We need a myoelectric hand on a complete arm for people who've lost an arm above the elbow. They tell us that a hand that only opens and shuts can't get round real objects. So: five digits that are each driven, a thumb that also swings across the palm under power, and a wrist that bends by hand and locks. The elbow can be passive, locked by hand. Start with the right hand, medium adult size. That's about 120 a year, and every arm has to be shaped to its wearer.

From the wearer's side, the fingers should close fully within a second, and a grip must hold with the power off. Each fingertip should lift 0.5 kg. One closed finger has to carry 32 kg on a 25 mm handle, and the whole hand 90 kg hanging straight down. If the thumb gets knocked sideways, it should give way and not break. The wrist should bend at least 35° each way and lock at several angles. Keep the hand within 200 mm from wrist flange to middle fingertip and 85 mm across the knuckles, and the complete arm under 1.5 kg. A glove goes over the hand and keeps the dirt out.

It runs on 7.4 V and takes its orders from two muscle signals. The hand must come off at the standard 36 mm quick-disconnect wrist, and the harness uses 20 mm webbing. A clinic should be able to swap a damaged digit with hand tools, without opening up the palm. We're a small prosthetics workshop with our own machine room. We can't run production mould tools, only small hand-loaded ones, and a single fitter builds each arm at the bench.

**Design reasoning**

**What the loads mean at a knuckle**

The hardest case is 32 kg on a handle in one closed finger. The handle's force of 314 N passes 21.8 mm from the knuckle pivot, so the joint must hold 314 × 0.0218 = 6.8 N m with no current. Lifting is far gentler. The middle joint bends 1.09 times as fast as the knuckle, so 0.5 kg at an open fingertip acts on 87 mm plus 1.09 × 42 mm, about 133 mm: 4.9 × 0.133 = 0.65 N m. The drive therefore has to hold ten times what it has to move.

**Where the motors go**

Motors in the palm could pull the knuckles by cord. A pulley inside a 16 mm finger has at most 8 mm radius, so the cord would stand at 6.8 / 0.008 = 850 N, close to the 1 kN at which a 1 mm braided cord breaks. Swapping a finger would also mean threading it again. I put a 10 mm gearmotor inside each first phalanx instead. A digit is then a closed unit with two electrical contacts and one M3 screw. With the digits at 19 mm pitch, the hand measures 76 mm across the knuckles.

**A drive that holds by itself**

A 1:1 bevel pair with a brake on the motor would pass the 6.8 N m back through the gearhead's 2.5 mm shaft: 16 × 6.8 / (π × 0.0025³) is 2.2 GPa. A worm next to the joint stops the load before it gets there. The motor turns a 1:1 mitre pair and a single-start worm, which walks round a 25-tooth wheel fixed in the knuckle block. The lead angle is 4.9°, so with 25° flanks it locks while friction stays above about 0.08.

At 7.5 mm pitch radius the 6.8 N m become 910 N on the teeth. The wheel is phosphor bronze, 4 mm wide and throated so that its flanks wrap the worm. The worm is hardened steel, so I give the bronze teeth extra thickness at the thread's expense. Two coiled pins, 3.7 mm apart, hold the wheel in its block and take 6.8 / 0.0037, about 1.8 kN each, against 3.5 kN in double shear.

**Torque and speed of each axis**

The finger winding gives 2.25 mN m/A. At 1.36 A, with 1600:1 and 20 % efficiency, that is 0.98 N m, against the 0.65 N m needed. It is a short-time figure: the long motors sustain 0.29 N m, the little finger's 0.22. The worm then holds, so a grip needs only a moment of current. 30,000 rpm / 1600 is 112°/s, or 0.8 s for the 90° stroke.

Thumb flexion gets 1.67 A and 1.2 N m, for about 14 N at its tip. Its swing gives 0.98 N m at peak, against 0.49 N m for 0.5 kg held 100 mm from the swing axis.

**One motor, two finger joints**

A rigid link could bend the middle joint, but it would also take every knock on the fingertip. I use a 1 mm braided cord, doubled through the worm wheel and round a small drum in the tip. It only pulls, so a knock folds the tip. An extension spring over the hinge straightens it. The cord is spliced to length on a jig and has no adjuster.

**A thumb that can be pushed aside**

The thumb stands on a post that turns in a bronze bush below and a 684 ball bearing above. Motor and gearhead in line would reach 37 mm to the little-finger side of the wrist axis, where the palm ends at about 24 mm. So the motor is folded above the gearhead, and the pair ends at 17 mm. A tolerance ring between wheel and post slips at 1.3 N m, which is about 13 N at an outstretched tip and lies above the drive's peak. A pin in the chassis stops the swing at both ends.

**The wrist**

A friction joint is simplest. With 5 kg in level fingers, 110 mm out, it must hold 5.4 N m. Two faces at 10 mm radius and friction of 0.3 would need 900 N of clamping, too much for a hand lever this small. A cross bolt in notches does it by shape, at five angles from −40° to +40°. Two springs of 42 N, each acting 8 mm from the axis, return the wrist to centre with 0.34 N m.

**Carrying 90 kg to the shoulder**

With the arm's own weight, 896 N hang on two harness plates, 448 N each. The webbing bears on a stainless bar 6 mm deep and 1.9 mm thick over a 21 mm slot: 448 × 21 / 8 / 11.4 mm³ = 103 MPa. That is half of the 205 MPa or so at which 316 stainless yields, if both plates share the load.

**Made at 120 a year**

Chassis, platform, brackets, blocks and phalanges are milled from 7075-T6. Their pockets have cutter radii, and their mating corners are rounded to suit. Wheels, worms and bushes are turned, and the wheels hobbed. Covers, fingertips, forearm and sockets are printed in PA12, which needs no tool and lets every arm follow its wearer. It asks for gaps of 0.2 mm a side, and for melted-in inserts where screws thread into it. Only the fingertip covers and the wrist sleeve are moulded, in small tools.

Gearmotors, mitre gears, elbow, quick disconnect, electrodes, valve and battery are bought.

**Wiring**

Each digit has two leads that loop round its knuckle. Four cores cross the wrist in a bore of their own, with a grommet on each side of the flexion axis. One board in the back of the hand drives all six motors. A small board in the forearm holds resettable fuses, as the wearer can't reach them. With all five digits stalled the swing stays off, to spare the battery.

**Building and servicing**

The digits' drives are run in on the bench before they meet the palm. The platform takes the swing drive and the thumb on its post, then the chassis closes over them. Wrist, board, palm cover, fingers and back cover follow, and the arm comes last. Later, a finger comes off with one screw. The thumb's screw sits behind its post. With the little finger open and the thumb swung out, just short of its stop, a driver reaches it across the palm, only 8° off the palm's face. At that angle a 4 mm blade takes up 22 mm of the palm cover's width. A slot of 25 × 4.4 mm lets it through, so the cover stays on, and the glove closes the slot. The screw's 5.5 mm head can't pass the slot, so the thumb must point down during the swap, which keeps the loose screw in the post. The battery is behind a two-screw hatch, and the fingertip covers pull off.

**Check against the brief**

- Closing within 1 s: 0.8 s running free; to be tested under the glove.
- Grip with power off: expected from the worm's lead angle; to be tested, greased and under vibration.
- 0.5 kg at each fingertip: met without the glove, 0.65 N m needed and 0.98 available for a short time. How much of the 0.33 N m left over the glove takes has to be measured.
- 32 kg on a finger: to be tested. I estimate 310 MPa at a tooth root, which leaves phosphor bronze little margin. The bar must be hard-drawn, and samples proof-loaded.
- 90 kg on the hand: to be tested. The harness plates hold; the bought elbow and coupling need their ratings confirmed, and the whole arm a pull test.
- Thumb gives way: met within its 95° of swing, at 1.3 N m. Pushed past either end it meets the stop pin and can't yield, which is a miss; that knock, and the ring's scatter, are to be tested.
- Wrist: met, 40° each way and five locks.
- Size: met, 182 mm from the flange under the platform to the middle fingertip, of 200 allowed, and 76 mm across the knuckles, of 85.
- Mass: not shown yet. The estimate of 1,330 g leaves 170 g for the glove and the harness webbing, which have to be chosen and weighed.
- Dirt: open, as the glove isn't in the model yet. It must be specified, and its seal at the wrist tested.
- 7.4 V, two muscle signals, 36 mm coupling, 20 mm webbing, passive elbow with a lock button: met.
- Workshop: three small moulds are enough. The hours one fitter needs for an arm have to be worked out before release.
- Digit swap without opening the palm: met for the thumb, through the slot in the palm cover, and for a finger that can be bent about 40°, with one screw each. A finger stuck open has to spring the back cover's hood by about 0.4 mm as it comes out, which is to be tested. Missed for one stuck closed, whose tip hides the screw. If that is the little finger, it also bars the driver's way to the thumb.

I accept some weak spots. An open finger presses with only about 7 N at its tip, which is a light pinch. There are no encoders, so position comes from run time and stall, and the closing thumb is switched off by time, short of its hard stop. The centring springs roughly match the weight of a level hand, so an unlocked wrist may sag. Without its glove the hand isn't sealed. Above the slot for the thumb's screw, part of the palm cover is a strip only 1.8 mm high.

**What I change next**

The model that follows doesn't have these changes yet. Both hold up its release, as each answers a missed target:

1. Thumb stop: it must stay on the post, where a stall finds the thumb's place again after a slip, but be sprung, so that it holds against the drive's 0.98 N m and yields to a harder knock, with room in the covers for the thumb to follow. How far the thumb may then turn before it strains its leads, and whether such a spring fits beside the post, have to be worked out.
2. Finger stuck closed: the phalanx needs an opening in its side where the cord can be cut, so that the tip straightens and a short key reaches the screw. That costs a new cord, and the phalanx's strength under 32 kg has to be worked out.

design.py (build123d, millimetres) builds the pieces and their assembly, and ends with product, the parts list, where each made piece names the folder of its shop programs. Its other words: bodies: what moves as one, the first standing still; joins: how the copies of a body hold; joints: a tree, each at 0 in the pose drawn; stops: copies that meet at the end of a range; couples: gears, screws, belts and cables; followers: pushed along until they touch; springs: their two ends; cables: drawn only; order: each copy with the way it comes from, and how far; show: about six seconds of the product at work; stands: false if it is held, hung or bolted down; mounted: what a wall, door or bench holds; bends: pressed aside as the other moves; yearly: how many are made in a year; spec: the ratings, loads, sizes and flows of such a product; drives: what moves each axis; tools: tool points with their payload. Part 1 of 4:

FILE: design.py
"""Right myoelectric hand with five driven digits, powered thumb swing and a locking flexion wrist, on an above-elbow arm.

The hand's frame: Z toward the fingertips, X toward the thumb, Y toward the back; zero on the wrist axis, under the platform.
Knuckle blocks, phalanges and fingertips have the same directions when straight, and their zero on their own pivot.
"""

import functools
import math
from bisect import bisect
from itertools import accumulate

from build123d import *


ARM_SLOPE, WRIST_HEIGHT = 30, 151.5
WRIST_TURN, ELBOW_BEND, THUMB_SWING, THUMB_OPEN = 20, 65, 35, 14
KNUCKLE_ANGLE = {"index": 25, "middle": 115, "ring": 115, "little": 111}
TIP_OPEN, TIP_CLOSED = -4, 104

# Ranges
KNUCKLE_RANGE, THUMB_RANGE, SWING_RANGE = (25, 115), 75, (5, 100)  # the thumb meets the fingertips within 60, and swung out it goes on to the index's side
TENDON_RATIO, WRIST_FLEX, WRIST_STEP = 1.09, 40, 20
ELBOW_RANGE, TURNTABLE_RANGE = (0, 135), 80

# Fits, on the diameter
PRESS, RUN, SLIP = 0.02, 0.03, 0.1
GROUND_PRESS, GLUE_GAP = 0.01, 0.02
PRINT_GAP = 0.2  # a side
LEAD_IN, BUSH_EDGE = 0.3, 0.2

# Screws: clearance hole and pitch
CLEAR = {2: 2.4, 2.5: 2.9, 3: 3.4, 4: 4.5}
PITCH = {2: 0.4, 2.5: 0.45, 3: 0.5}
T10_HEAD, T10_LENGTH, SUNK = 5.5, 8, 0.1  # ISO 14581 M3

# Where the digits stand
FINGER_PITCH, INDEX_X = 19, 28
FINGERS = ("index", "middle", "ring", "little")
DIGITS = (*FINGERS, "thumb")
FINGER_X = {name: INDEX_X - k * FINGER_PITCH for k, name in enumerate(FINGERS)}
SEAT_Z = {"index": 68, "middle": 70.5, "ring": 65.5, "little": 59.5}
PIVOT_Y, PIVOT_RISE = 1, 26
SWING_X, SWING_Y = 15, -6
THUMB_REACH, THUMB_Z = 17, 44

# Worm drive, six times
MODULE, WHEEL_TEETH, WHEEL_WIDTH, BACKLASH = 0.6, 25, 4, 0.05
FLANK_ANGLE, WHEEL_SHIFT, TOOTH_GAIN = 25, 0.3, 0.12  # thick roots: the bronze teeth are thicker by TOOTH_GAIN, and the hardened thread thinner
WORM_D, WORM_LENGTH, WORM_EDGE, WORM_BORE_EDGE = 7, 6, 1.4, 0.1  # it rolls on WORM_D
WORM_SHAFT, WORM_JOURNAL, WORM_STEP, SHAFT_FLAT = 2.5, 3, -2, 0.25
WORM_LEAD = math.pi * MODULE
WORM_TIP, WORM_ROOT = WORM_D / 2 + (1 - WHEEL_SHIFT) * MODULE, WORM_D / 2 - (1.25 + WHEEL_SHIFT) * MODULE
WORM_ROOT_WIDTH = WORM_LEAD / 2 + TOOTH_GAIN - 2.5 * MODULE * math.tan(math.radians(FLANK_ANGLE))
HELIX = round(math.degrees(math.atan(MODULE / WORM_D)), 1)
WHEEL_R = MODULE * WHEEL_TEETH / 2
WHEEL_TIP, CENTRES = WHEEL_R + (1 + WHEEL_SHIFT) * MODULE, WHEEL_R + WORM_D / 2
WHEEL_RIM, WHEEL_EDGE, GORGE_R, HOB_R = 8.4, 0.2, CENTRES - WHEEL_TIP, WORM_TIP + MODULE / 4
BUSH_D, BUSH_LENGTH, BUSH_FLANGE_D, BUSH_FLANGE = 4, 2.2, 5.2, 0.5
WORM_ROOM = WORM_LENGTH / 2 + BUSH_FLANGE + 0.05
WORM_SUPPORT = WORM_ROOM + BUSH_LENGTH
MITRE_MODULE, MITRE_TEETH, MITRE_FACE, MITRE_MOUNT, MITRE_HUB, MITRE_SEAT = 0.4, 16, 1.5, 5.5, 4.5, 2.9
MOTOR_D, MOTOR_Y, MOTOR_Z, MOTOR_NOSE, MOTOR_NOSE_D, MOTOR_NOSE_PITCH, MOTOR_SHAFT = 10, 13.5, -3.2, 2, 8, 0.5, 5.4
MOTOR_LENGTH = {"long": 35, "short": 30}
GEARHEAD_LENGTH = 16

# Knuckle block and its wheel
SPINDLE_D, SPINDLE_LENGTH = 3, 16
BLOCK_WIDTH, BLOCK_PALM, BLOCK_ROUND, BLOCK_END, BLOCK_BACK = 14, -9, 4, -21, 5.5
BLOCK_NOSE, BLOCK_RAMP, BLOCK_SLAB, BLOCK_BODY = (-5.3, -2), -10, -4.4, -18.3
HORN_WIDTH, HORN_IN, HORN_OUT, HORN_TOP = 10.6, 3.2, 7.2, 1.6
TONGUE_WIDTH, TONGUE_Y, TONGUE_END, TONGUE_ROUND = 7, (-5, 1), -29.5, 1.7
WHEEL_SLOT, WHEEL_SLOT_END, WHEEL_FLAT, WHEEL_HUB, WHEEL_SECTOR = 4.1, -10.2, 4, 4.8, 137
STOP_WIDTH, STOP_LAND, STOP_ROUND, STOP_GAP = 6, (-10.5, -14), 1.65, 0.02
WHEEL_PIN_D, WHEEL_PIN_LENGTH, WHEEL_PIN_R, WHEEL_PIN_ANGLES = 2, 10, 5, (-45, -2)
BIGHT_AT, BIGHT_D, BIGHT_MOUTH, CAM_R, CAM_RISE, GROOVE_WIDTH, GROOVE_LEAN, TENDON_WEB = (3.8, 0.9), 2, 2.8, 3.4, 1.4, 1.75, 28, 2
PLUG_WIDTH, PLUG_HEIGHT, PLUG_Y, PLUG_PINS, PLUG_ROUND, SOCKET_LENGTH = 5, 2.4, 3.9, 2.5, 0.85, 3.5
THUMB_SCREW_Y, THUMB_THREAD, THUMB_BACK, THUMB_PLUG_Y, THUMB_TONGUE, THUMB_SHOULDER = -6, 6.4, 3, 1.4, 9, -16.6

# Gear bracket and knuckle cap
DIGIT_WIDTH, BRACKET_WIDTH, CAP_WALL, CAP_BEND = 16, 12.6, 1.4, 7
SEAM_Z, FACE_PLATE, FLANGE_PALM, FLANGE_ROUND = 5, 0.6, 1, 2.6
LUG_R, LUG_SLOT, THROAT_TOP, THROAT_BACK, BRACKET_BACK, CAP_EAR = 3, 4.2, 2.6, -8.3, -14.6, 3.4
CLAMP_X, CLAMP_Y, CLAMP_DEPTH = 4, 3.6, 4.8
LEAD_GROOVE = 0.8
CAP_RIB, CAP_RIB_R = 1.6, 3.75

# First phalanx
PHALANX_LENGTH = {"long": 44, "medium": 42, "short": 37}
PHALANX_OF = {"index": "long", "middle": "long", "ring": "medium", "little": "short", "thumb": "long"}
FLANGE, TUBE_R, NECK_R, HEAD_WIDTH, HEAD_R, HINGE_Y = 2.5, 7, 6.3, 10.6, 6.2, 12.5
LOBE_DEPTH, LOBE_GAP_R, STOP_LIP = 1.2, 5.8, 1.2  # between the flange's two lobes
DISH_DEPTH, DISH_BALL, DISH_PATH, DISH_AT, DISH_SWEEP = 1.4, 12.7, 20, 45, 70  # round the spring's slot
KEEL_Y, KEEL_R, KEEL_BORE, KEEL_MOUTH, CHANNEL_D, LEAD_CHANNEL_Y, FLAT_LENGTH = 7.5, 3.1, 4, 5, 4.2, 17.2, 6.5
CLEVIS, CLEVIS_LENGTH, CLEVIS_ROOF, CLEVIS_OPEN = 4.2, 9, 5.1, 4
ROLL_PIN_D, ROLL_PIN_LENGTH, ANCHOR_PIN_LENGTH, HINGE_PIN_LENGTH = 1.5, 8, 6, 14
GUIDE_PIN_AT, GUIDE_WIDTH, GUIDE_Y, GUIDE_FRONT, GUIDE_GROOVE, GUIDE_GROOVE_AT = (-2.2, -7), 4, (-6.45, -0.5), -4.9, 1.8, (1.5, -4.7)
LEVER_THICK, LEVER_HUB, LEVER_DRUM, LEVER_END, LEVER_PIN_AT = 4, 2.3, 4, 1.5, (-0.9, 11.5)
DRUM_ARC, DRUM_ROUND, TENDON_PIN_AT = (48, 95), 1.2, (-0.6, 4.5)
SPRING_D, SPRING_START = 2.6, -7
SPRING_R = LEVER_HUB + SPRING_D / 2

# Fingertips. Rows: along, across from and to, palm side and back, fullness
TIP_LENGTH = {"long": 42, "short": 36}
FORK_WIDTH, FORK_R, COVER_START, TIP_SLOT, PAD_ANGLE, PAD_ROUND = 14.4, 5.2, 10, 3.4, 42, 1
SPRING_PIN_AT, TENDON_D = (1.4, 14.6), 1
PEG_R, PEG_FLATS, PEG_END_Y, PEG_SHORT, BARB, BARB_LENGTH = (4.9, 3), (4.4, 1.5), -2, 9, 0.5, 6  # half width and half thickness, at the root and at the end
COVER_STRETCH = 0.4  # a side, as much as the sintered blade and the moulded hollow can stray together
THUMB_BEND, THUMB_SCREWS, THUMB_SCREW_SEAT, LINK_THICK, LINK_HEIGHT, LINK_LENGTH, LINK_HEEL = 14, (11, 17.5), 4.3, 4, 5.6, 20.5, 7.2
THUMB_TIP_ROWS = [(-6, -7.1, 7.1, -6.8, 6.8, 3.3), (1, -7.1, 7.1, -6.8, 6.8, 3.3), (9, -6.8, 6.8, -6.3, 6.1, 2.9), (20, -6.1, 6.1, -5.6, 5, 2.6), (30, -5.7, 5.7, -5.4, 4.2, 2.3), (41, -5.4, 5.4, -4.6, 3.6, 2.1)]
THUMB_PAD = ((-5.6, 28), (0.6, 41.5))

# Platform and chassis
PLATFORM_X, PLATFORM_Y, PLATFORM_R, PLATFORM_H = (-22.5, 26), 17, 11, 6
COVER_WALL, COVER_INSET, COVER_SEAM_X = 1.5, 2, 3.8
FOOT_SCREWS = [(0, -12.4), (-15, -5), (-12.5, 12.6), (12.5, 12.6)]
FOOT_DOWELS, DOWEL_D, DOWEL_LENGTH, DOWEL_HOLE = [(0, -7.5), (8.2, 12.75)], 2, 10, 5
WIRE_HOLE, WIRE_EXIT = 4.2, (-6, -3.8)
SIDE_SCREW = (0, 3)
SEAT_HALF, SEAT_BACK, BAR_FRONT, FRAME_Y, FOOT_Y, FOOT_Z = 5, 7, -4.5, (10.6, 13), 14.9, 14
WALL_X, WALL_FRONT, RIB_HALF, RIB_FRONT, DRIVE_ROOM = (-19.5, -17), -7, 2.5, -11.5, (-1.5, 28)
BAR_Z = (54.5, 58, 60)
BRIDGE_X, BRIDGE_FRONT, BRIDGE_TOP, WINDOW_TOP = 24, -12, 64.5, 68.5
CORNER, SEAT_ROUND = 2.5, 4
DRIVER_NOTCH, LEAD_NOTCH = (-5.5, 7), 3.2
DRIVER_BLADE, DRIVER_SLOT = 4, (-32, -7)  # across the palm cover, which the blade passes at a flat angle
PALM_SCREW = (0, 34.5)
BACK_SCREWS = [(-25, 57.7), (25, 62.3)]
BOARD_WIDTH, BOARD_Z, BOARD_Y, BOARD_THICK, BOARD_CORNER = 40, (28, 68), 14.5, 1.2, 4
BOARD_THREAD, FOOT_THREAD, BACK_THREAD, PALM_THREAD, SIDE_THREAD, HOOD_THREAD = 4.4, 5, 5, 5.5, 4.8, 5.3  # depths
BOARD_SCREWS = [(-16.5, 62.2), (16.5, 62.2), (0, 31.5)]
FINGER_PLUGS, FINGER_PLUG_Z = {"index": 9.6, "middle": 3.2, "ring": -3.2, "little": -9.6}, 64.5  # on the board's back
PALM_PLUGS = {"thumb": (8, 48), "swing": (7.5, 35.2), "switch": (-11.5, 48), "wrist": (-9.8, 36.5)}  # on its palm side

# Thumb swing
SWING_Z, SWING_MOTOR_Z, SWING_FACE_X = 11.3, 22, 0.6
PLANETARY_LENGTH, TRANSFER_THICK, SWING_MOTOR_LENGTH = 13.6, 4, 24
BLADE_THICK, BLADE_LENGTH, BLADE_PLAY, SLOT_HEAD_D, SLOT_HEAD, SLOT_DEPTH = 1.5, 2.8, 0.2, 5, (6, 11.5), 2.8
PIVOT_D, PIVOT_BUSH_D, PIVOT_BUSH_LENGTH, PIVOT_FLANGE_D, PIVOT_FLANGE = 5, 7, 4, 9, 0.8
SPIGOT_TOP, SPIGOT_COLLAR, CLUTCH_SEAT, TOLERANCE_RING_D, CARRIER_PIN_Z = 24, 12, 10, 11, 20.5
SPIGOT_COLLAR_Z = (PLATFORM_H + PIVOT_FLANGE, SWING_Z - WHEEL_WIDTH / 2)
SHROUD_SCREW, SHROUD_TOP, INSERT_D, INSERT_LENGTH = (7, -13.8), 20, 3, 4

# Thumb carrier, its shroud and side plate
CARRIER_R, CARRIER_FOOT_R, CARRIER_Z, CARRIER_FRONT, CAP_ROOM = 7, 6.4, (13.5, 58.5), -1.5, 15.6
BELLY_R, BELLY_TOP = 8, (45.2, 46.5)
STOP_PIN_D, STOP_PIN_LENGTH, STOP_PIN_R, STOP_PIN_Z, STOP_FLAT_Z = 3, 10, 6.8, 56, 55.7
TOP_BOSS_D, CARRIER_SUNK = 5.4, 0.55
BEARING_BORE, BEARING_D, BEARING_WIDTH = 4, 9, 4  # 684
HOOD_R, HOOD_Z, HOOD_SCREW_Y, HOOD_SCREW_Z = 9.5, (27.6, 55.5), 9.4, 33
HOOD_ROWS = [(HOOD_Z[0], HOOD_R, 10), (44, HOOD_R, 13), (48.5, 9.2, 14.8), (52.5, 8.8, 12.5), (HOOD_Z[1], 8.1, 8.5)]  # height, half width, reach of the wings
HOOD_WINDOW, HOOD_WINDOW_AT = (4, 2.6), (-11, 50)
PLATE_OUTLINE, PLATE_THICK = [(-3, 46), (14, 44.5), (13, 26), (0, 24), (-5.5, 32)], 1.6
DIMPLES, DIMPLE_D = [(0.6, 40.4), (8.9, 40.4), (4.8, 35), (0.2, 30), (8.4, 30)], 4.6

# Flexion wrist
FLANGE_H, FLANGE_LIP, WRIST_Z = 2, 0.4, -10
WRIST_LUG_X, WRIST_LUG_Y, WRIST_LUG_R, WRIST_LUG_ROUND, NOTCH_R = (6.2, 10.2), 10.6, 13.4, 1.9, 10.5
CHEEK_X, CHEEK_R, CHEEK_HALF, BASE_R, BASE_Z, REBATE = (11.1, 14.6), 10.5, 11, 22, (-27, -23.7), (20.5, 1.2)
WRIST_PIN_LENGTH, GROMMET_D, GROMMET_BORE, GROMMET_LIP, GROMMET_PRESS, DRIVER_HOLE = 8, 4.5, 3.2, (5.2, 0.5), 0.05, 4.8
BOLT_THICK, BOLT_TOP, BOLT_TRAVEL, BOLT_RELIEF, BOLT_LEAD, BOLT_GAP = 1.8, -21.2, 5, 0.8, 0.5, 0.4
BUTTON_WIDTH, BUTTON_LENGTH, BUTTON_Z = 6, 1.7, (-25.5, -16)
PLUNGER_D, PLUNGER_LENGTH, PLUNGER_BALL, PLUNGER_X, PLUNGER_GAP, DETENT, DETENT_R = 3, 7, 2, 1, 0.2, 0.35, 0.85
TOWER_HALF, TOWER_TOP, WIRE_WAY, WIRE_ROOM = 5.9, -14, (-3, 3.4), 13
CAM_PIN_D, CAM_PIN_LENGTH, CAM_PIN_AT = 3, 20, (8, -4)
TAPPET_Y, TAPPET_D, TAPPET_BORE, TAPPET_LENGTH, TAPPET_WALL, TAPPET_RIM_D, TAPPET_EDGE, TAPPET_PLAY = 10.5, 9.5, 8.4, 14.5, 0.8, 10.1, 0.5, 0.05
WRIST_SPRING_D, WRIST_SPRING_WIRE, WRIST_SPRING_FREE, WRIST_SPRING_COILS = 8.1, 1.1, 29.4, 9  # 42 N at rest, so 0.34 N m holds the free hand straight
BASE_SCREWS = [(x, y) for x in (-8.6, 8.6) for y in (-13.3, 13.3)]

# Sleeve, quick disconnect and arm
SLEEVE_WALL, LOCK_PANEL, PANEL_RISE, FLANGE_TAB = 1.2, (-10, 15, -17, -8.5), 0.5, ((11, 15), 1.4, 1)
SLEEVE_BAND_R, SLEEVE_BAND_TOP, SLEEVE_STRETCH = 23.8, -23.4, 0.4
SLEEVE_ROWS = [(-27, -23, 23, -23, 23, 2), (-23, -23.4, 23.4, -23.2, 23.2, 2), (-16, -24, 24.4, -23.2, 23.2, 2.05), (-9, -23.4, 25, -21.4, 21.4, 2.3), (-2.1, -22, 25, -17, 17, 3.2)]
QUICK_D, QUICK_LENGTH, QUICK_BALLS, RING_D, RING_H, RING_BARREL, COAX_D = 36, 18, 20, 47, 3.2, 41, 8
FOREARM_WALL = 2.5
FOREARM_ROWS = [(-243, -40, 20, -32, 32, 2.8), (-220, -44, 22, -33.5, 33.5, 2.8), (-190, -45, 23.5, -34, 34, 2.5), (-141, -41, 25, -31.5, 31.5, 2.2), (-98, -32, 24, -27.5, 27.5, 2), (-60, -25.5, 23.7, -24.5, 24.5, 2), (-30.4, -23.5, 23.5, -23.5, 23.5, 2)]
ELBOW_AT, ELBOW_RISE, ELBOW_BACK, ELBOW_DEPTH, ELBOW_CHEEK, TURNTABLE_D, TURNTABLE_H = (-1.5, 0, -220), 24, 12, 42, 21.6, 64, 1.2
ELBOW_TRIM = [(-60, -40), (-60, 16), (-22, -21.5, 24), (11.8, -21.5, 17), (10.6, 32, 50), (34, 76), (60, 76), (60, -40)]
ELBOW_SCREW, ELBOW_HOLE = (-28.5, -3.5, -7), (-14, -5)
YOKE_Y, YOKE_THICK, YOKE_WIDTH, YOKE_LENGTH, YOKE_POCKET, YOKE_HOLES, YOKE_HOLE_D = 25, 2, 14, 52, 30, (35, 45), 6
AXLE_D, AXLE_BRIDGE, LEAD_SLOT, LEAD_FAN, LEAD_LEAN, LEAD_EYE = 12, 3.5, 6, (-32, 117), 25, (48, 4.4)
LOCK_BUTTON_D, LOCK_BUTTON_X, LOCK_BUTTON_Z, LOCK_TRAVEL = 6, (25, 36), -8, 3
BATTERY, BATTERY_AT, PORT_AT, PORT_WALL = (35, 14, 70), (-11, 0, -122), (-2, 24, -62), 4
HATCH_SCREW, HATCH_BOSS, HATCH_SEAT, HATCH_HEAD, HATCH_INSERT_D = 39.3, 7.5, 18.2, 22.2, 3.5
PAD_THICK, PAD_FITTED, PAD_LAP, BULKHEAD, CHARGER, CHARGER_AT = 1, 0.7, 3, 3, (10, 20, 4), (-9, -2)
FUSE_BOARD_X, FUSE_BOARD_Y, FUSE_BOARD_Z, FUSE_BOARD_THICK, FUSE_BOARD_CORNER, FUSE_SCREW_Y, FUSE_BOSS = (-3, 15), 16, -79, 1.6, 3, 12.5, 6.5
FUSE_PLUGS = {"battery": (11.7, -8.25), "wrist": (11.7, 5.75), "open": (0.7, -5.3), "close": (0.7, 5.3)}
SOCKET_WALL, LINER_WALL, SOCKET_LEAN = 2.5, 2, (0.075, -0.05)
SOCKET_RADII = [(0, 32), (30, 36), (60, 40), (90, 42.5), (136, 44.5), (248, 46)]
LINER_RADII = [(20, 27, 32), (46, 27, 32), (84, 32, 39), (120, 39.6, 40.6), (150, 41.7, 41.7), (248, 43, 43)]  # height, front to back, side to side
BRIM, BRIM_ROLL = [(-62, 78), (-40, 85), (-18, 106), (4, 150), (20, 200), (32, 231), (48, 242)], 4
VALVE_Z, VALVE_R, VALVE_TURN, VALVE_D = 48, 38.2, 17, 16
ANCHOR_Z, ANCHOR_TURNS, ANCHOR_LENGTH, ANCHOR_THICK, ANCHOR_RISE = 145, (117, 63), 38, 1.9, 2  # for the harness
STRAP_SLOT, ANCHOR_BAR, ANCHOR_LEG, ANCHOR_HEAD, ANCHOR_TAIL = (21, 4), 6, 5, 13, 12  # for 20 mm webbing
ANCHOR_SCREWS, ANCHOR_INSERT_D = [(-6, -19), (6, -19), (0, -31.5)], 5
ELECTRODE, ELECTRODE_CORNER, ELECTRODE_SQUEEZE, ELECTRODE_Z, ELECTRODE_R = (18, 27, 9.5), 2, 0.3, 70, 27
ELECTRODE_LIP, ELECTRODE_LIP_Z = 0.5, (2.6, 3.8)


LOW = (Align.CENTER, Align.CENTER, Align.MIN)
HIGH = (Align.CENTER, Align.CENTER, Align.MAX)
ALONG = Plane((0, 0, 0), x_dir=(0, 0, 1), z_dir=(0, 1, 0))  # rows run along Z, and are (z, x0, x1, y0, y1, n)


def sin(degrees):
    return math.sin(math.radians(degrees))


def cos(degrees):
    return math.cos(math.radians(degrees))


def side(x=0):
    """Sketches in (y, z), extruded toward +X."""
    return Plane.YZ.offset(x)


def front(y=0):
    """Sketches in (x, z), extruded toward -Y."""
    return Plane.XZ.offset(-y)


def level(z=0):
    return Plane.XY.offset(z)


def outline(*corners):
    """A polygon of (u, v), or (u, v, radius) for a rounded corner."""
    with BuildSketch(mode=Mode.PRIVATE) as sketch:
        points = [c[:2] for c in corners]
        turn = sum(a[0] * b[1] - a[1] * b[0] for a, b in zip(points, points[1:] + points[:1]))
        Polygon(*(points if turn > 0 else points[::-1]), align=None)
        for corner in corners:
            if len(corner) > 2:
                fillet(sketch.vertices().sort_by_distance((*corner[:2], 0))[0], corner[2])
    return sketch.sketch


def span(u0, u1, v0, v1, radius=0):
    return outline(*[(u, v, radius) if radius else (u, v) for u, v in ((u0, v0), (u1, v0), (u1, v1), (u0, v1))])


def brick(x, y, z):
    return Solid.make_box(x[1] - x[0], y[1] - y[0], z[1] - z[0], Plane((x[0], y[0], z[0])))


def both(half):
    return -half, half


def rod(at, way, d, length):
    return Solid.make_cylinder(d / 2, length, Plane(at, z_dir=way))


def turned(*profile, at=Plane.XY):
    """A body of revolution from its (radius, height) profile."""
    face = Face(Wire.make_polygon([(r, 0, z) for r, z in profile]))
    return Solid.revolve(face, 360, Axis.Z).moved(at.location)


def tapped(at, way, size, depth):
    """A blind thread at its major diameter, and the tap drill's hole beyond it."""
    core, end = (size - PITCH[size]) / 2, depth + 2 * PITCH[size]
    return turned((0, 0), (size / 2, 0), (size / 2, depth), (core, depth), (core, end), (0, end + core / math.tan(math.radians(59))), at=Plane(at, z_dir=way))


def sunk_head(size):
    return T10_HEAD if size == 3 else 2.24 * size


def countersunk(at, way, size, depth, sunk=SUNK, well=0):
    """A clearance hole with a 90 degree seat. The screw's head ends sunk below at; or at it, on the floor of a well."""
    head, shank = sunk_head(size) / 2, CLEAR[size] / 2
    mouth = [(0, -well), (head + SUNK, -well), (head + SUNK, -SUNK), (shank, head - shank)] if well else [(0, 0), (head + sunk, 0), (shank, sunk + head - shank)]
    return turned(*mouth, (shank, depth), (0, depth), at=Plane(at, z_dir=way))


def cut(*shapes):
    add(list(shapes), mode=Mode.SUBTRACT)


def wheel_point(radius, angle):
    """(y, z) in the knuckle block of a point of the worm wheel; the angle runs from the wrist toward the back."""
    return radius * sin(angle), -radius * cos(angle)


def teardrop(top, top_r, bottom, bottom_r):
    """Two arcs on the Y axis and their tangents."""
    high, low = top - top_r, bottom + bottom_r
    s = (top_r - bottom_r) / (high - low)
    c = math.sqrt(1 - s * s)
    a, b = (top_r * c, high - top_r * s), (bottom_r * c, low - bottom_r * s)
    with BuildSketch(mode=Mode.PRIVATE) as sketch:
        with BuildLine():
            ThreePointArc(a, (0, top), (-a[0], a[1]))
            Line((-a[0], a[1]), (-b[0], b[1]))
            ThreePointArc((-b[0], b[1]), (0, bottom), b)
            Line(b, a)
        make_face()
    return sketch.sketch


def arch(width, centre, bottom, corner=0):
    """A half circle about (0, centre) on straight sides."""
    with BuildSketch(mode=Mode.PRIVATE) as sketch:
        add(outline((-width / 2, centre), (width / 2, centre), *[(x, bottom, corner) if corner else (x, bottom) for x in (width / 2, -width / 2)]))
        with Locations((0, centre)):
            Circle(width / 2)
    return sketch.sketch


def involute_flank(module, teeth, backlash):
    """(radius, half the tooth's angle) from root to tip."""
    pitch = module * teeth / 2
    base, root, tip = pitch * cos(20), pitch - 1.25 * module, pitch + module
    inv = lambda r: math.tan(math.acos(min(base / r, 1))) - math.acos(min(base / r, 1))
    half = (module * math.pi / 2 - backlash) / (2 * pitch) + inv(pitch)
    start = max(base, root)
    radii = [root, *(start + (tip - start) * k / 4 for k in range(start == root, 5))]
    return [(r, half - inv(r)) for r in radii]


def section(x, y0, y1, z0, z1, n, mid, slope, side):
    """The outline across X at x: y0 to y1 wide at height mid, z0 to z1 high. n: 2 an ellipse, 3 full, 6 nearly square; (above, below) if they differ. Both halves lean in from mid by slope, the draft."""
    y, half, edges = (y0 + y1) / 2, (y1 - y0) / 2, []
    for high, power in zip((z1 - mid, z0 - mid), n if isinstance(n, tuple) else (n, n)):
        if abs(high) < 1e-6:
            edges.append(Edge.make_line((x, y1, mid), (x, y0, mid)))
            continue
        lean = min(slope * abs(high), 0.6 * half)
        turns = [k * math.pi / 400 for k in range(401)]
        rise = [abs(math.sin(t)) ** (2 / power) if 0 < k < 400 else 0 for k, t in enumerate(turns)]
        fine = [Vector(x, y + (half - lean * r) * math.copysign(abs(math.cos(t)) ** (2 / power), math.cos(t)), mid + high * r) for t, r in zip(turns, rise)]
        run = [0, *accumulate((b - a).length for a, b in zip(fine, fine[1:]))]
        spots = [(bisect(run, s := run[-1] * k / 12) - 1, s) for k in range(1, 12)]
        points = [fine[0], *(fine[i] + (fine[i + 1] - fine[i]) * ((s - run[i]) / (run[i + 1] - run[i])) for i, s in spots), fine[-1]]
        ways = [Vector(0, -lean, way * high).normalized() * (run[-1] / 12) for way in (1, -1)]
        edges.append(Edge.make_spline(points, ways, parameters=list(range(13)), scale=False))
    return Wire([edges[side < 0], Edge.make_line((x, y0, mid), (x, y1, mid))] if side else edges)


def rounded(s, depth, how):
    """Rows that close the end s over depth: a "dome", a barrel about "y" or "z" (which narrows at its tip, for draft), or "flat" with an edge of that radius."""
    x, y0, y1, z0, z1, n, mid = s
    y, out = (y0 + y1) / 2, []
    for f in (0.12, 0.2, 0.3, 0.4, 0.5, 0.6, 0.7, 0.8, 0.87, 0.93, 0.97, 0.99, 1):
        fy, fz = {"dome": (f, f), "y": (1, f), "z": (f, 1 - (1 - f) ** 4 * 1.3), "flat": (1, 1)}[how]
        edge = abs(depth) * (1 - f) * (how == "flat")
        out.append((x + depth * (1 - math.sqrt(1 - f * f)), y + (y0 - y) * fy + edge, y + (y1 - y) * fy - edge, mid + (z0 - mid) * fz + edge, mid + (z1 - mid) * fz - edge, n, mid))
    return out


def even(rows):
    """Rows at even steps, on curves that pass through the given ones and never overshoot them: a loft through uneven sections bulges."""
    flat = [(*r[:5], *(r[5] if isinstance(r[5], tuple) else (r[5], r[5])), r[6]) for r in rows]
    steps = [math.hypot(b[0] - a[0], max(abs(v - u) for u, v in zip(a[1:5], b[1:5]))) for a, b in zip(flat, flat[1:])]
    rates = [[(v - u) / h for u, v in zip(a, b)] for a, b, h in zip(flat, flat[1:], steps)]
    slopes = [rates[0], *([2 * p * q / (p + q) if p * q > 0 else 0 for p, q in zip(a, b)] for a, b in zip(rates, rates[1:])), rates[-1]]
    out, count = [], min(max(round(sum(steps) / 15), 20), 40)
    for i in range(count):
        s, k = i * sum(steps) / (count - 1), 0
        while k < len(steps) - 1 and s > steps[k]:
            s, k = s - steps[k], k + 1
        t, h = s / steps[k], steps[k]
        r = [(1 + 2 * t) * (1 - t) ** 2 * a + t * (1 - t) ** 2 * h * p + t * t * (3 - 2 * t) * b + t * t * (t - 1) * h * q for a, b, p, q in zip(flat[k], flat[k + 1], slopes[k], slopes[k + 1])]
        out.append((*r[:5], (r[5], r[6]), r[7]))
    return out


def laid(rows, wall, start, end, past):
    rows = [(*r[:5], r[5] if len(r) > 5 else 2.5, r[6] if len(r) > 6 else (r[3] + r[4]) / 2) for r in rows]
    if wall:
        slope = lambda k, i: (rows[min(k + 1, len(rows) - 1)][i] - rows[max(k - 1, 0)][i]) / (rows[min(k + 1, len(rows) - 1)][0] - rows[max(k - 1, 0)][0])
        rows = [(r[0], *(r[i] + wall * math.hypot(1, slope(k, i)) * (1 if i % 2 else -1) for i in range(1, 5)), *r[5:]) for k, r in enumerate(rows)]
    for way, how in ((1, start), (-1, end)):
        first, rest = (rows[0], rows[1:]) if way > 0 else (rows[-1], rows[-2::-1])
        first = (first[0] + way * (wall if how else -past * bool(wall)), *first[1:])
        rows = ((rounded(first, way * max(how[0] - wall, 1), how[1]) if how else [first]) + rest)[::way]
    return even(rows)


def body(rows, wall=0.0, start=None, end=None, side=0, past=1.0, draft=1.5, at=Plane.XY):
    """A smooth solid along X through rows (x, y0, y1, z0, z1, n, mid); n and mid may be left off; mid = z0 (a flat bottom) is for solid bodies with square or dome ends only.
    start, end: (depth, "dome", "y", "z" or "flat") closes that end inside the first or last x, round or with an edge radius, and the next row lies further in than depth; None cuts it square and leaves it open.
    With wall: the room inside, which runs past an open end. side: 1 or -1 gives only what lies above or below mid; a room then reaches 1 past it, so that a half shell is the one less the other. at: where X, Y and Z lie."""
    rows = [(*r[:6], r[6] - side * bool(wall)) for r in laid(rows, wall, start, end, past)]
    near = [(rows[max(k - 1, 0)], rows[min(k + 1, len(rows) - 1)]) for k in range(len(rows))]
    steep = [min(math.hypot(1, max(abs(b[1] - a[1]), abs(b[2] - a[2])) / (b[0] - a[0])), 4) for a, b in near]
    return Solid.make_loft([at * section(*r, math.tan(math.radians(draft)) * s, side) for r, s in zip(rows, steep)])


# The digits


def hobbed_point(z, reach, way):
    """Where a flank of the hob, which has the worm's form, touches the wheel: z from the wheel's middle, and reach from the hob's axis toward the wheel's."""
    slope, lead, r = math.tan(math.radians(FLANK_ANGLE)), MODULE / 2, math.hypot(z, reach)
    along = way * ((WORM_LEAD - WORM_ROOT_WIDTH + BACKLASH) / 2 - (r - WORM_ROOT) * slope) + lead * math.atan2(z, reach)
    touch = (reach - WORM_D / 2) / (way * slope * reach / r + lead * z / r ** 2)
    return Vector(CENTRES - reach, touch, z).rotate(Axis.Z, math.degrees((along - touch) / WHEEL_R))


def tooth_gap(z):
    """The outline at z of the gap that is centred on +X: two flanks and a round root."""
    deepest = math.sqrt(HOB_R ** 2 - z ** 2)
    left, right = ([hobbed_point(z, deepest + (GORGE_R - deepest) * k / 3, way) for k in range(4)] for way in (-1, 1))
    middle = (left[0] + right[0]) / 2
    root = Vector(middle.X, middle.Y).normalized() * (CENTRES - deepest) + (0, 0, z)
    curves = [Edge.make_spline(points, parameters=list(range(len(points)))) for points in (left[::-1], [left[0], root, right[0]], right)]
    mouth = [right[-1], (WHEEL_RIM + 1, right[-1].Y, z), (WHEEL_RIM + 1, left[-1].Y, z), left[-1]]
    return Wire([*curves, *map(Edge.make_line, mouth, mouth[1:])])


@functools.cache
def wheel_blank():
    """A throated right-hand wheel about Z, centred on z = 0, with a tooth on +X. Its flanks wrap the worm, and bear on a line across the face."""
    half, edge = WHEEL_WIDTH / 2, WHEEL_EDGE
    gap = Solid.make_loft([tooth_gap((half + SLIP) * k / 2) for k in range(-2, 3)])
    with BuildPart(mode=Mode.PRIVATE) as part:
        with BuildSketch(Plane.XZ):
            add(outline((0, -half), (WHEEL_RIM - edge, -half), (WHEEL_RIM, edge - half), (WHEEL_RIM, half - edge), (WHEEL_RIM - edge, half), (0, half)))
            with Locations((CENTRES, 0)):
                Circle(GORGE_R, mode=Mode.SUBTRACT)
        revolve(axis=Axis.Z)
        with PolarLocations(0, WHEEL_TEETH, 180 / WHEEL_TEETH):
            add(gap, mode=Mode.SUBTRACT)
    return part.part


def bore_with_lead_ins(d, z0, z1, lead=LEAD_IN):
    return turned((0, z0), (d / 2 + lead, z0), (d / 2, z0 + lead), (d / 2, z1 - lead), (d / 2 + lead, z1), (0, z1))


def sector_outline():
    """What is kept of the worm wheel: the toothed sector, a flat that stops the closed digit, and the hub that the tendon winds on."""
    polar = lambda r, a: (r * cos(a), r * sin(a))
    flat, far = -90 - math.degrees(math.atan2(BLOCK_NOSE[0] - BLOCK_PALM, BLOCK_NOSE[1] - BLOCK_RAMP)), WHEEL_R + 2
    start, end = (polar(r, flat + way * math.degrees(math.acos(WHEEL_FLAT / r))) for r, way in ((WHEEL_HUB, -1), (far, 1)))
    with BuildSketch(mode=Mode.PRIVATE) as sketch:
        with BuildLine():
            Line(start, end)
            ThreePointArc(end, polar(far, 45), polar(far, WHEEL_SECTOR))
            Polyline(polar(far, WHEEL_SECTOR), polar(-WHEEL_HUB / cos(WHEEL_SECTOR), WHEEL_SECTOR), (-WHEEL_HUB, 0))
            RadiusArc((-WHEEL_HUB, 0), start, -WHEEL_HUB)
        make_face()
    return sketch.sketch


def tendon_groove():
    """The way of one strand in a face of the wheel: from the cross hole, over a round cam, out onto the hub."""
    (y, z), outer = BIGHT_AT, CAM_R + GROOVE_WIDTH
    on = lambda angle, along=0: (-CAM_RISE - outer * sin(angle) - along * cos(angle), outer * cos(angle) - along * sin(angle))
    with BuildSketch(mode=Mode.PRIVATE) as sketch:
        with BuildLine():
            RadiusArc(on(0), on(GROOVE_LEAN), -outer)
            Polyline(on(GROOVE_LEAN), on(GROOVE_LEAN, CAM_R), (-WHEEL_HUB - 1, -0.5), (-CAM_RISE, -0.5), (-z, y), on(0))
        make_face()
        with Locations((-CAM_RISE, 0)):
            Circle(CAM_R, mode=Mode.SUBTRACT)
        add(span(-WHEEL_HUB - 2, 0, -1, 0), mode=Mode.SUBTRACT)
    return sketch.sketch


def make_worm_wheel():
    """The tendon's middle lies in a cross hole with chamfered mouths, and a strand runs up each face."""
    (y, z), web, half = BIGHT_AT, TENDON_WEB / 2, WHEEL_WIDTH / 2
    with BuildPart() as part:
        add(wheel_blank())
        with BuildSketch():
            add(sector_outline())
        extrude(amount=WHEEL_WIDTH, both=True, mode=Mode.INTERSECT)
        cut(bore_with_lead_ins(SPINDLE_D + RUN, -half, half))
        with BuildSketch():
            with Locations([(WHEEL_PIN_R * cos(a), WHEEL_PIN_R * sin(a)) for a in WHEEL_PIN_ANGLES]):
                Circle(WHEEL_PIN_D / 2)
            with Locations((-z, y)):
                Circle(BIGHT_D / 2)
        extrude(amount=WHEEL_WIDTH, both=True, mode=Mode.SUBTRACT)
        for way in (-1, 1):
            with BuildSketch(level(way * web)):
                add(tendon_groove())
            extrude(amount=way * half, mode=Mode.SUBTRACT)
            cut(turned((0, web - BIGHT_MOUTH / 2 / math.tan(math.radians(59))), (BIGHT_MOUTH / 2, web), (BIGHT_MOUTH / 2, half), (0, half), at=Plane((-z, y, 0), z_dir=(0, 0, way))))
    return part.part


def make_worm():
    """One right-hand start; the groove faces +X at z = 0. Its shaft stops on the step in its bore."""
    tip, root = WORM_TIP, WORM_ROOT
    half = lambda r: WORM_ROOT_WIDTH / 2 + (r - root) * math.tan(math.radians(FLANK_ANGLE))
    groove = Face(Wire.make_polygon([(root, 0, -half(root)), (tip + 0.2, 0, -half(tip + 0.2)), (tip + 0.2, 0, half(tip + 0.2)), (root, 0, half(root))]))
    turn = Solid.sweep(groove, Wire([Edge.make_helix(WORM_LEAD, WORM_LEAD, WORM_D / 2)]), is_frenet=True)
    end, edge, seat, tail = WORM_LENGTH / 2, WORM_EDGE, WORM_JOURNAL / 2, (WORM_SHAFT + SLIP) / 2
    with BuildPart() as part:
        add(turned((0, -end), (tip - edge, -end), (tip, edge - end), (tip, end - edge), (tip - edge, end), (0, end)).rotate(Axis.Z, 100))
        for k in range(-3, 3):
            cut(turn.moved(Location((0, 0, k * WORM_LEAD))))
        cut(turned((0, -end), (tail, -end), (tail, WORM_STEP), (seat, WORM_STEP), (seat, end - WORM_BORE_EDGE), (seat + WORM_BORE_EDGE, end), (0, end)))
    return part.part


def worm_shaft_profile(end):
    """(radius, height) of a journal that slips through the worm, the worm's seat, and the wide journal behind it."""
    tail, seat, journal = (WORM_SHAFT - RUN) / 2, (WORM_JOURNAL + GROUND_PRESS) / 2, WORM_JOURNAL / 2
    start, half = LEAD_IN - WORM_SUPPORT, WORM_LENGTH / 2
    return [(tail - BUSH_EDGE, start), (tail, start + BUSH_EDGE), (tail, WORM_STEP), (seat - 0.05, WORM_STEP), (seat, WORM_STEP + LEAD_IN), (seat, half - LEAD_IN), (journal, half), (journal, end)]


def shaft_flat(z0, z1, play=0):
    """What is taken off a shaft for the mitre gear's D-bore."""
    return brick((WORM_SHAFT / 2 - SHAFT_FLAT + play, WORM_SHAFT), both(WORM_SHAFT), (z0, z1))


def make_worm_shaft():
    """The worm's middle is on z = 0. The mitre gear sits on a flat, against a shoulder."""
    r, shoulder = WORM_SHAFT / 2, MOTOR_Y - MITRE_MOUNT
    end, profile = shoulder + MITRE_SEAT, worm_shaft_profile(shoulder)
    with BuildPart() as part:
        add(turned((0, profile[0][1]), *profile, (r, shoulder), (r, end - BUSH_EDGE), (r - BUSH_EDGE, end), (0, end)))
        cut(shaft_flat(shoulder, end))
    return part.part


def flanged_bush(bore, d, length, flange_d, flange):
    """The flange stands on z = 0, and the sleeve hangs under it."""
    r, lead = bore / 2, BUSH_EDGE
    with BuildPart() as part:
        add(turned((r + lead, flange), (flange_d / 2, flange), (flange_d / 2, 0), ((d + PRESS) / 2, 0), ((d + PRESS) / 2, lead - length), ((d + PRESS) / 2 - lead, -length),
                   (r + lead, -length), (r, lead - length), (r, flange - lead)))
    return part.part


def make_worm_bush():
    return flanged_bush(WORM_SHAFT, BUSH_D, BUSH_LENGTH, BUSH_FLANGE_D, BUSH_FLANGE)


def make_wide_worm_bush():
    return flanged_bush(WORM_JOURNAL + RUN, BUSH_D, BUSH_LENGTH, BUSH_FLANGE_D, BUSH_FLANGE)


def block_body(back, plug_y, open_angle):
    """What the knuckle blocks of fingers and thumb share: ramp, horns, the stop that the open digit rests on, wheel slot and the pocket for the plug."""
    land = [swung((-WORM_SUPPORT - STOP_GAP, z), open_angle) for z in STOP_LAND]
    with BuildPart(mode=Mode.PRIVATE) as part:
        with BuildSketch(side()):
            add(outline((BLOCK_PALM, BLOCK_END), (BLOCK_PALM, BLOCK_RAMP, 12), (*BLOCK_NOSE, 0.4), (BLOCK_SLAB + 1.2, BLOCK_NOSE[1]), (BLOCK_SLAB + 1.2, -4), (BLOCK_SLAB, -6.5), (BLOCK_SLAB, -12),
                        (BLOCK_SLAB + 1, -14), (BLOCK_SLAB + 1, BLOCK_BODY, 1.6), (back, BLOCK_BODY), (back, BLOCK_END)))
            Circle(CAP_EAR + 0.3, mode=Mode.SUBTRACT)
        extrude(amount=BLOCK_WIDTH / 2, both=True)
        with BuildSketch(side()):
            add(outline((BLOCK_SLAB - 0.2, BLOCK_NOSE[1]), (-2, BLOCK_NOSE[1]), (0, -HORN_IN + 0.5), (HORN_TOP, -HORN_IN, 0.6), (HORN_TOP, -HORN_OUT + 0.4, 1.2), (-2.4, -HORN_OUT, 1.7), (BLOCK_SLAB - 0.2, BLOCK_RAMP)))
            Circle(HORN_IN, mode=Mode.SUBTRACT)
        extrude(amount=HORN_WIDTH / 2, both=True)
        with BuildSketch(side()):
            foot = land[1][0]
            add(outline((BLOCK_SLAB - 1, -HORN_OUT), (-2.4, -HORN_OUT), (BLOCK_SLAB - 0.2, BLOCK_RAMP, STOP_ROUND), *land, (foot, BLOCK_BODY, STOP_ROUND), (foot + 1.8, BLOCK_BODY), (foot + 1.8, BLOCK_END), (BLOCK_SLAB - 1, BLOCK_END)))
        extrude(amount=STOP_WIDTH / 2, both=True)
        with BuildSketch(level(BLOCK_END)):
            add(outline((-BLOCK_WIDTH / 2, BLOCK_PALM, BLOCK_ROUND), (BLOCK_WIDTH / 2, BLOCK_PALM, BLOCK_ROUND), (BLOCK_WIDTH / 2, back), (-BLOCK_WIDTH / 2, back)))
        extrude(amount=-BLOCK_END, mode=Mode.INTERSECT)
        with BuildSketch(front()):
            add(span(*both(WHEEL_SLOT / 2), WHEEL_SLOT_END, 5))
        extrude(amount=-BLOCK_PALM + 1, both=True, mode=Mode.SUBTRACT)
        cut(*[rod((-BLOCK_WIDTH, *wheel_point(WHEEL_PIN_R, a)), (1, 0, 0), WHEEL_PIN_D, 2 * BLOCK_WIDTH) for a in WHEEL_PIN_ANGLES])
        with BuildSketch(level(BLOCK_END)):
            add(span(*both((PLUG_WIDTH + SLIP) / 2), plug_y - PLUG_HEIGHT / 2 - SLIP / 2, back + 2, PLUG_ROUND))
        extrude(amount=BLOCK_BODY - BLOCK_END, mode=Mode.SUBTRACT)
    return part.part


def make_knuckle_block():
    with BuildPart() as part:
        add(block_body(BLOCK_BACK, PLUG_Y, KNUCKLE_RANGE[0]))
        with BuildSketch(level(BLOCK_END)):
            add(span(*both(TONGUE_WIDTH / 2), *TONGUE_Y, TONGUE_ROUND))
        extrude(amount=TONGUE_END - BLOCK_END)
        chamfer(part.faces().sort_by(Axis.Z)[0].edges(), LEAD_IN)
        cut(rod((0, TONGUE_Y[0], -PIVOT_RISE), (0, 1, 0), 3, TONGUE_Y[1] - TONGUE_Y[0]))
    return part.part


def make_thumb_block():
    with BuildPart() as part:
        add(block_body(THUMB_BACK, THUMB_PLUG_Y, THUMB_OPEN))
        with BuildSketch(level(BLOCK_END)):  # the tongue that stands in the carrier
            Rectangle(2 * BLOCK_WIDTH, -4 * BLOCK_PALM)
            add(span(*both(THUMB_TONGUE / 2), BLOCK_PALM, THUMB_BACK, TONGUE_ROUND), mode=Mode.SUBTRACT)
        extrude(amount=THUMB_SHOULDER - BLOCK_END, mode=Mode.SUBTRACT)
        chamfer([edge for edge in part.faces().sort_by(Axis.Z)[0].edges() if edge.center().Y < 0], LEAD_IN)
        cut(tapped((0, THUMB_SCREW_Y, BLOCK_END), (0, 0, 1), 3, THUMB_THREAD))
    return part.part


def flange_outline():
    return arch(DIGIT_WIDTH, MOTOR_Y, FLANGE_PALM, FLANGE_ROUND)


def make_gear_bracket():
    """Carries the gearmotor and the worm. The spindle slides into its two lugs and is bonded, so their thin walls bear no hoop stress."""
    half, narrow, plate, wall = BRACKET_WIDTH / 2, BRACKET_WIDTH / 2 - LEAD_GROOVE, SEAM_Z - FACE_PLATE, MOTOR_Z - MOTOR_NOSE
    with BuildPart() as part:
        with BuildSketch(side()):
            add(outline((MOTOR_Y + half, plate), (MOTOR_Y + half, wall), (WORM_SUPPORT, wall), (WORM_SUPPORT, BRACKET_BACK), (-WORM_SUPPORT, BRACKET_BACK), (-WORM_SUPPORT, THROAT_BACK),
                        (THROAT_TOP, THROAT_BACK, 1.6), (THROAT_TOP, -LUG_R, 1.6), (0, -LUG_R), (0, LUG_R), (FLANGE_PALM, LUG_R), (FLANGE_PALM, plate)))
            Circle(LUG_R)
        extrude(amount=half, both=True)
        with BuildSketch(level(plate)):
            add(arch(BRACKET_WIDTH, MOTOR_Y, -2 * WORM_SUPPORT))
        extrude(amount=BRACKET_BACK - plate, mode=Mode.INTERSECT)
        with BuildSketch(front()):
            add(arch(2 * narrow, -BRACKET_BACK - narrow, -SEAM_Z).rotate(Axis.Z, 180))
            add(span(-half, half, MOTOR_Z, SEAM_Z))
        extrude(amount=2 * MOTOR_Y, both=True, mode=Mode.INTERSECT)
        with BuildSketch(level(MOTOR_Z)):  # the step that the motor's leads lie in
            Rectangle(2 * DIGIT_WIDTH, 4 * MOTOR_Y)
            add(arch(2 * narrow, MOTOR_Y, -WORM_SUPPORT), mode=Mode.SUBTRACT)
        extrude(amount=-MOTOR_NOSE, mode=Mode.SUBTRACT)
        with BuildSketch(level(plate)):
            add(flange_outline())
        extrude(amount=FACE_PLATE)
        with BuildSketch(level(THROAT_BACK + 1)):  # worm pocket
            add(span(*both(WORM_TIP + 0.4), *both(WORM_ROOM), 1.2))
        extrude(amount=BRACKET_BACK - THROAT_BACK - 2, mode=Mode.SUBTRACT)
        with BuildSketch(level(THROAT_BACK)):  # wheel slot
            add(span(*both(LUG_SLOT / 2), -2 * WORM_SUPPORT, WHEEL_RIM + 0.4, 1.6))
        extrude(amount=SEAM_Z - THROAT_BACK, mode=Mode.SUBTRACT)
        cut(brick(both(LUG_SLOT / 2), (0, MOTOR_Y), (MOTOR_Z, SEAM_Z)))
        cut(rod((0, MOTOR_Y, MOTOR_Z), (0, 0, 1), MOTOR_D + SLIP, SEAM_Z - MOTOR_Z), rod((0, MOTOR_Y, wall), (0, 0, 1), MOTOR_NOSE_D, MOTOR_NOSE))
        cut(rod((0, LEAD_CHANNEL_Y, MOTOR_Z), (0, 0, 1), CHANNEL_D, SEAM_Z - MOTOR_Z), brick(both(CHANNEL_D / 2), (LEAD_CHANNEL_Y, MOTOR_Y + half), (MOTOR_Z, plate)))
        cut(rod((0, -WORM_SUPPORT, -CENTRES), (0, 1, 0), BUSH_D, 2 * WORM_SUPPORT), rod((-half, 0, 0), (1, 0, 0), SPINDLE_D + GLUE_GAP, BRACKET_WIDTH))
        cut(*[tapped((x, CLAMP_Y, SEAM_Z), (0, 0, -1), 2, CLAMP_DEPTH) for x in both(CLAMP_X)])
    return part.part

def cap_body(r):
    """A round back of radius r that bends over the mitre gears and runs down behind the worm."""
    plate, back, low = SEAM_Z - FACE_PLATE, BRACKET_BACK + BRACKET_WIDTH / 2 - 0.6, -WORM_SUPPORT - 1
    y, z = MOTOR_Y - CAP_BEND, back + CAP_BEND
    with BuildPart(mode=Mode.PRIVATE) as part:
        with BuildSketch(level(z)):
            add(arch(2 * r, MOTOR_Y, y))
            add(span(-r, r, low, y), mode=Mode.SUBTRACT)
        profile = part.pending_faces[0]
        extrude(amount=plate - z)
        revolve(profile, Axis((0, y, z), (-1, 0, 0)), 90)
        extrude(profile.rotate(Axis((0, y, z), (-1, 0, 0)), 90), y - low, dir=(0, -1, 0))
        add(brick(both(r), (low, y), (z, plate)))
    return part.part


def make_knuckle_cap():
    """Its ears sit on the spindle. The phalanx's flange keeps it from turning one way, and a rib on the bracket's back the other."""
    with BuildPart() as part:
        add(cap_body(DIGIT_WIDTH / 2))
        cut(cap_body(DIGIT_WIDTH / 2 - CAP_WALL))
        with BuildPart(mode=Mode.PRIVATE) as rib:
            with BuildSketch(front(WORM_SUPPORT + SLIP / 2)):
                add(span(*both(DIGIT_WIDTH), 2 * BRACKET_BACK, -CENTRES))
                with Locations((0, -CENTRES)):
                    Circle(CAP_RIB_R, mode=Mode.SUBTRACT)
            extrude(amount=-CAP_RIB)
            add(cap_body((DIGIT_WIDTH - CAP_WALL) / 2), mode=Mode.INTERSECT)
        add(rib.part)
        with BuildSketch(side()):
            add(outline((2 * MOTOR_Y, SEAM_Z), (FLANGE_PALM, SEAM_Z), (FLANGE_PALM, 0), (0.4 - CAP_EAR, -1.4), (0.4 - CAP_EAR, -5), (-WORM_SUPPORT + 0.3, -10), (-WORM_SUPPORT + 0.3, -20), (2 * MOTOR_Y, -20)))
            Circle(CAP_EAR)
            Circle((SPINDLE_D + PRINT_GAP + SLIP) / 2, mode=Mode.SUBTRACT)
        extrude(amount=DIGIT_WIDTH, both=True, mode=Mode.INTERSECT)
    return part.part


def motor_of(size):
    return "short" if size == "short" else "long"


def phalanx_rows(size):
    """Height, back and its radius, keel and its radius: at the flange, at the end of the motor's bore, and at the head."""
    length, top, keel = PHALANX_LENGTH[size], MOTOR_Y + TUBE_R, KEEL_Y - KEEL_R
    head = HINGE_Y + HEAD_R, HEAD_WIDTH / 2, HINGE_Y - HEAD_R, HEAD_WIDTH / 2 - 0.8
    return [(SEAM_Z + FLANGE, top, TUBE_R, keel, KEEL_R), (MOTOR_Z + MOTOR_LENGTH[motor_of(size)] + 1.5, top - 0.2, NECK_R, keel, KEEL_R), (length - 2, *head), (length + HEAD_R + 1, *head)]


DISH_CENTRE = HEAD_R + DISH_BALL / 2 - DISH_DEPTH - DISH_PATH  # from the hinge, along DISH_AT


def phalanx(size):
    """The tube round the gearmotor, with a keel for the tendon and a clevis for the middle joint."""
    length, rows = PHALANX_LENGTH[size], phalanx_rows(size)
    bore_end = rows[1][0]
    with BuildPart() as part:
        for z, *section in rows:
            with BuildSketch(level(z)):
                add(teardrop(*section))
        loft(ruled=True)
        with BuildSketch(side()):
            add(span(0, 2 * MOTOR_Y, length, length + 2 * HEAD_R))
            with Locations((HINGE_Y, length)):
                Circle(HEAD_R + 0.05, mode=Mode.SUBTRACT)
        extrude(amount=DIGIT_WIDTH, both=True, mode=Mode.SUBTRACT)
        with BuildSketch(level(length - FLAT_LENGTH)):  # flats that the fingertip's fork turns on
            Rectangle(DIGIT_WIDTH, 4 * MOTOR_Y)
            Rectangle(HEAD_WIDTH, 4 * MOTOR_Y, mode=Mode.SUBTRACT)
        extrude(amount=FLAT_LENGTH + HEAD_R + 1, mode=Mode.SUBTRACT)
        with BuildSketch(level(SEAM_Z)):
            add(flange_outline())
        extrude(amount=FLANGE)
        cut(rod((0, FLANGE_PALM + LOBE_DEPTH - LOBE_GAP_R, SEAM_Z + STOP_LIP), (0, 0, 1), 2 * LOBE_GAP_R, FLANGE))
        dish = Pos(0, HINGE_Y, length) * Rot(DISH_AT, 0, 0) * Pos(0, DISH_CENTRE, 0) * Rot(-DISH_SWEEP / 2, 0, 0)
        with BuildSketch(Plane(dish)):
            with Locations((0, DISH_PATH)):
                Circle(DISH_BALL / 2)
        revolve(axis=Axis(dish.position, (1, 0, 0)), revolution_arc=DISH_SWEEP, mode=Mode.SUBTRACT)
        with BuildSketch(level(length - CLEVIS_LENGTH)):
            add(arch(CLEVIS, HINGE_Y + CLEVIS_ROOF - CLEVIS / 2, 0))
        extrude(amount=CLEVIS_LENGTH + 2 * HEAD_R, mode=Mode.SUBTRACT)
        cut(brick(both(CLEVIS / 2), (0, 2 * MOTOR_Y), (length - CLEVIS_OPEN, length + 2 * HEAD_R)))
        cut(rod((0, MOTOR_Y, SEAM_Z), (0, 0, 1), MOTOR_D + SLIP, bore_end - SEAM_Z))
        cut(turned((0, 0), (KEEL_MOUTH / 2, 0), (0, KEEL_MOUTH / 2), at=Plane((0, KEEL_Y, SEAM_Z))))
        cut(rod((0, KEEL_Y, SEAM_Z), (0, 0, 1), KEEL_BORE, length - CLEVIS_LENGTH - SEAM_Z), rod((0, LEAD_CHANNEL_Y, SEAM_Z), (0, 0, 1), CHANNEL_D, bore_end - SEAM_Z))
        cut(*[rod((x, CLAMP_Y, SEAM_Z), (0, 0, 1), 2.2, FLANGE) for x in both(CLAMP_X)])
        for (y, z), d in (((0, 0), SPINDLE_D - GROUND_PRESS), (GUIDE_PIN_AT, ROLL_PIN_D), ((SPRING_R, SPRING_START), ROLL_PIN_D)):
            cut(rod((-TUBE_R, HINGE_Y + y, length + z), (1, 0, 0), d, 2 * TUBE_R))
    return part.part


def make_long_phalanx():
    return phalanx("long")


def make_medium_phalanx():
    return phalanx("medium")


def make_short_phalanx():
    return phalanx("short")


def make_tendon_guide():
    """Keeps the tendon's two strands off the motor, and in line with the drum when they go slack. The clevis closes its grooves."""
    (palm, back), rear = GUIDE_Y, SLIP - CLEVIS_LENGTH
    with BuildPart() as part:
        with BuildSketch(side()):
            add(outline((palm, GUIDE_FRONT, 0.6), (palm, rear, 0.6), (back, rear), (back, GUIDE_FRONT)))
            with Locations(GUIDE_PIN_AT):
                Circle((ROLL_PIN_D + PRINT_GAP) / 2, mode=Mode.SUBTRACT)
        extrude(amount=GUIDE_WIDTH / 2, both=True)
        cut(*[rod((x, GUIDE_GROOVE_AT[1], rear), (0, 0, 1), GUIDE_GROOVE, CLEVIS_LENGTH) for x in both(GUIDE_GROOVE_AT[0])])
    return part.part


LEVER_LENGTH, LEVER_LEAN = math.hypot(*LEVER_PIN_AT), math.atan2(-LEVER_PIN_AT[0], LEVER_PIN_AT[1])


def drum_outline():
    """An arc on the palm side that the tendon unwinds from, and the hub that the return spring lies on."""
    on, (start, end) = lambda r, a: (-r * sin(a), r * cos(a)), DRUM_ARC
    tangent = math.degrees(math.acos(LEVER_HUB / LEVER_DRUM))
    with BuildSketch(mode=Mode.PRIVATE) as sketch:
        with BuildLine():
            RadiusArc(on(LEVER_DRUM, start), on(LEVER_DRUM, end), -LEVER_DRUM)
            Line(on(LEVER_DRUM, end), on(LEVER_HUB, end + tangent))
            ThreePointArc(on(LEVER_HUB, end + tangent), on(LEVER_HUB, 270), on(LEVER_HUB, start - tangent))
            Line(on(LEVER_HUB, start - tangent), on(LEVER_DRUM, start))
        make_face()
        fillet(sketch.vertices().sort_by_distance((*on(LEVER_DRUM, start), 0))[0], DRUM_ROUND)
    return sketch.sketch


def make_tendon_lever():
    """Pinned in the fingertip. Its drum fills the clevis, whose cheeks keep the strands on; their eyes lie on a pin, each side of the arm."""
    with BuildPart() as part:
        with BuildSketch(side()) as arm:
            add(drum_outline())
            add(teardrop(LEVER_LENGTH + LEVER_END, LEVER_END, -LEVER_HUB, LEVER_HUB).rotate(Axis.Z, math.degrees(LEVER_LEAN)))
            fillet(arm.vertices().sort_by_distance((-LEVER_HUB, LEVER_HUB + 0.3, 0))[0], 0.85)
        extrude(amount=TENDON_WEB / 2, both=True)
        with BuildSketch(side()):
            add(drum_outline())
        extrude(amount=LEVER_THICK / 2, both=True)
        for at, d in (((0, 0), SPINDLE_D + RUN), (TENDON_PIN_AT, ROLL_PIN_D), (LEVER_PIN_AT, ROLL_PIN_D)):
            cut(rod((-LEVER_THICK, *at), (1, 0, 0), d, 2 * LEVER_THICK))
    return part.part


def peg(size, less=0):
    """The fingertip's core, a flat blade that keeps the soft cover from turning. The cover is stretched over it and catches behind a barb, so it comes off for a new spring."""
    axis = Vector(0, PEG_END_Y, TIP_LENGTH[size] - PEG_SHORT - COVER_START)
    end, neck = axis.length, axis.length - BARB_LENGTH
    taper = lambda root, tip: [(root + (tip - root) * along / end + barb - less, along) for along, barb in ((-1, 0), (neck, 0), (neck, BARB), (end, 0))]
    with BuildPart(mode=Mode.PRIVATE) as blade:
        add(turned((0, -1), *taper(*PEG_R), (0, end)))
        with BuildSketch(side()):
            add(outline(*taper(*PEG_FLATS), *[(-y, z) for y, z in taper(*PEG_FLATS)[::-1]]))
        extrude(amount=FORK_WIDTH / 2, both=True, mode=Mode.INTERSECT)
    return blade.part.moved(Plane((0, 0, COVER_START), x_dir=(1, 0, 0), z_dir=axis).location).split(level(COVER_START), Keep.TOP)


def head_room():
    """What the phalanx's head sweeps through in a fingertip's fork."""
    return rod((-HEAD_WIDTH / 2 - PRINT_GAP, 0, 0), (1, 0, 0), 2 * (HEAD_R + 0.45), HEAD_WIDTH + 2 * PRINT_GAP)
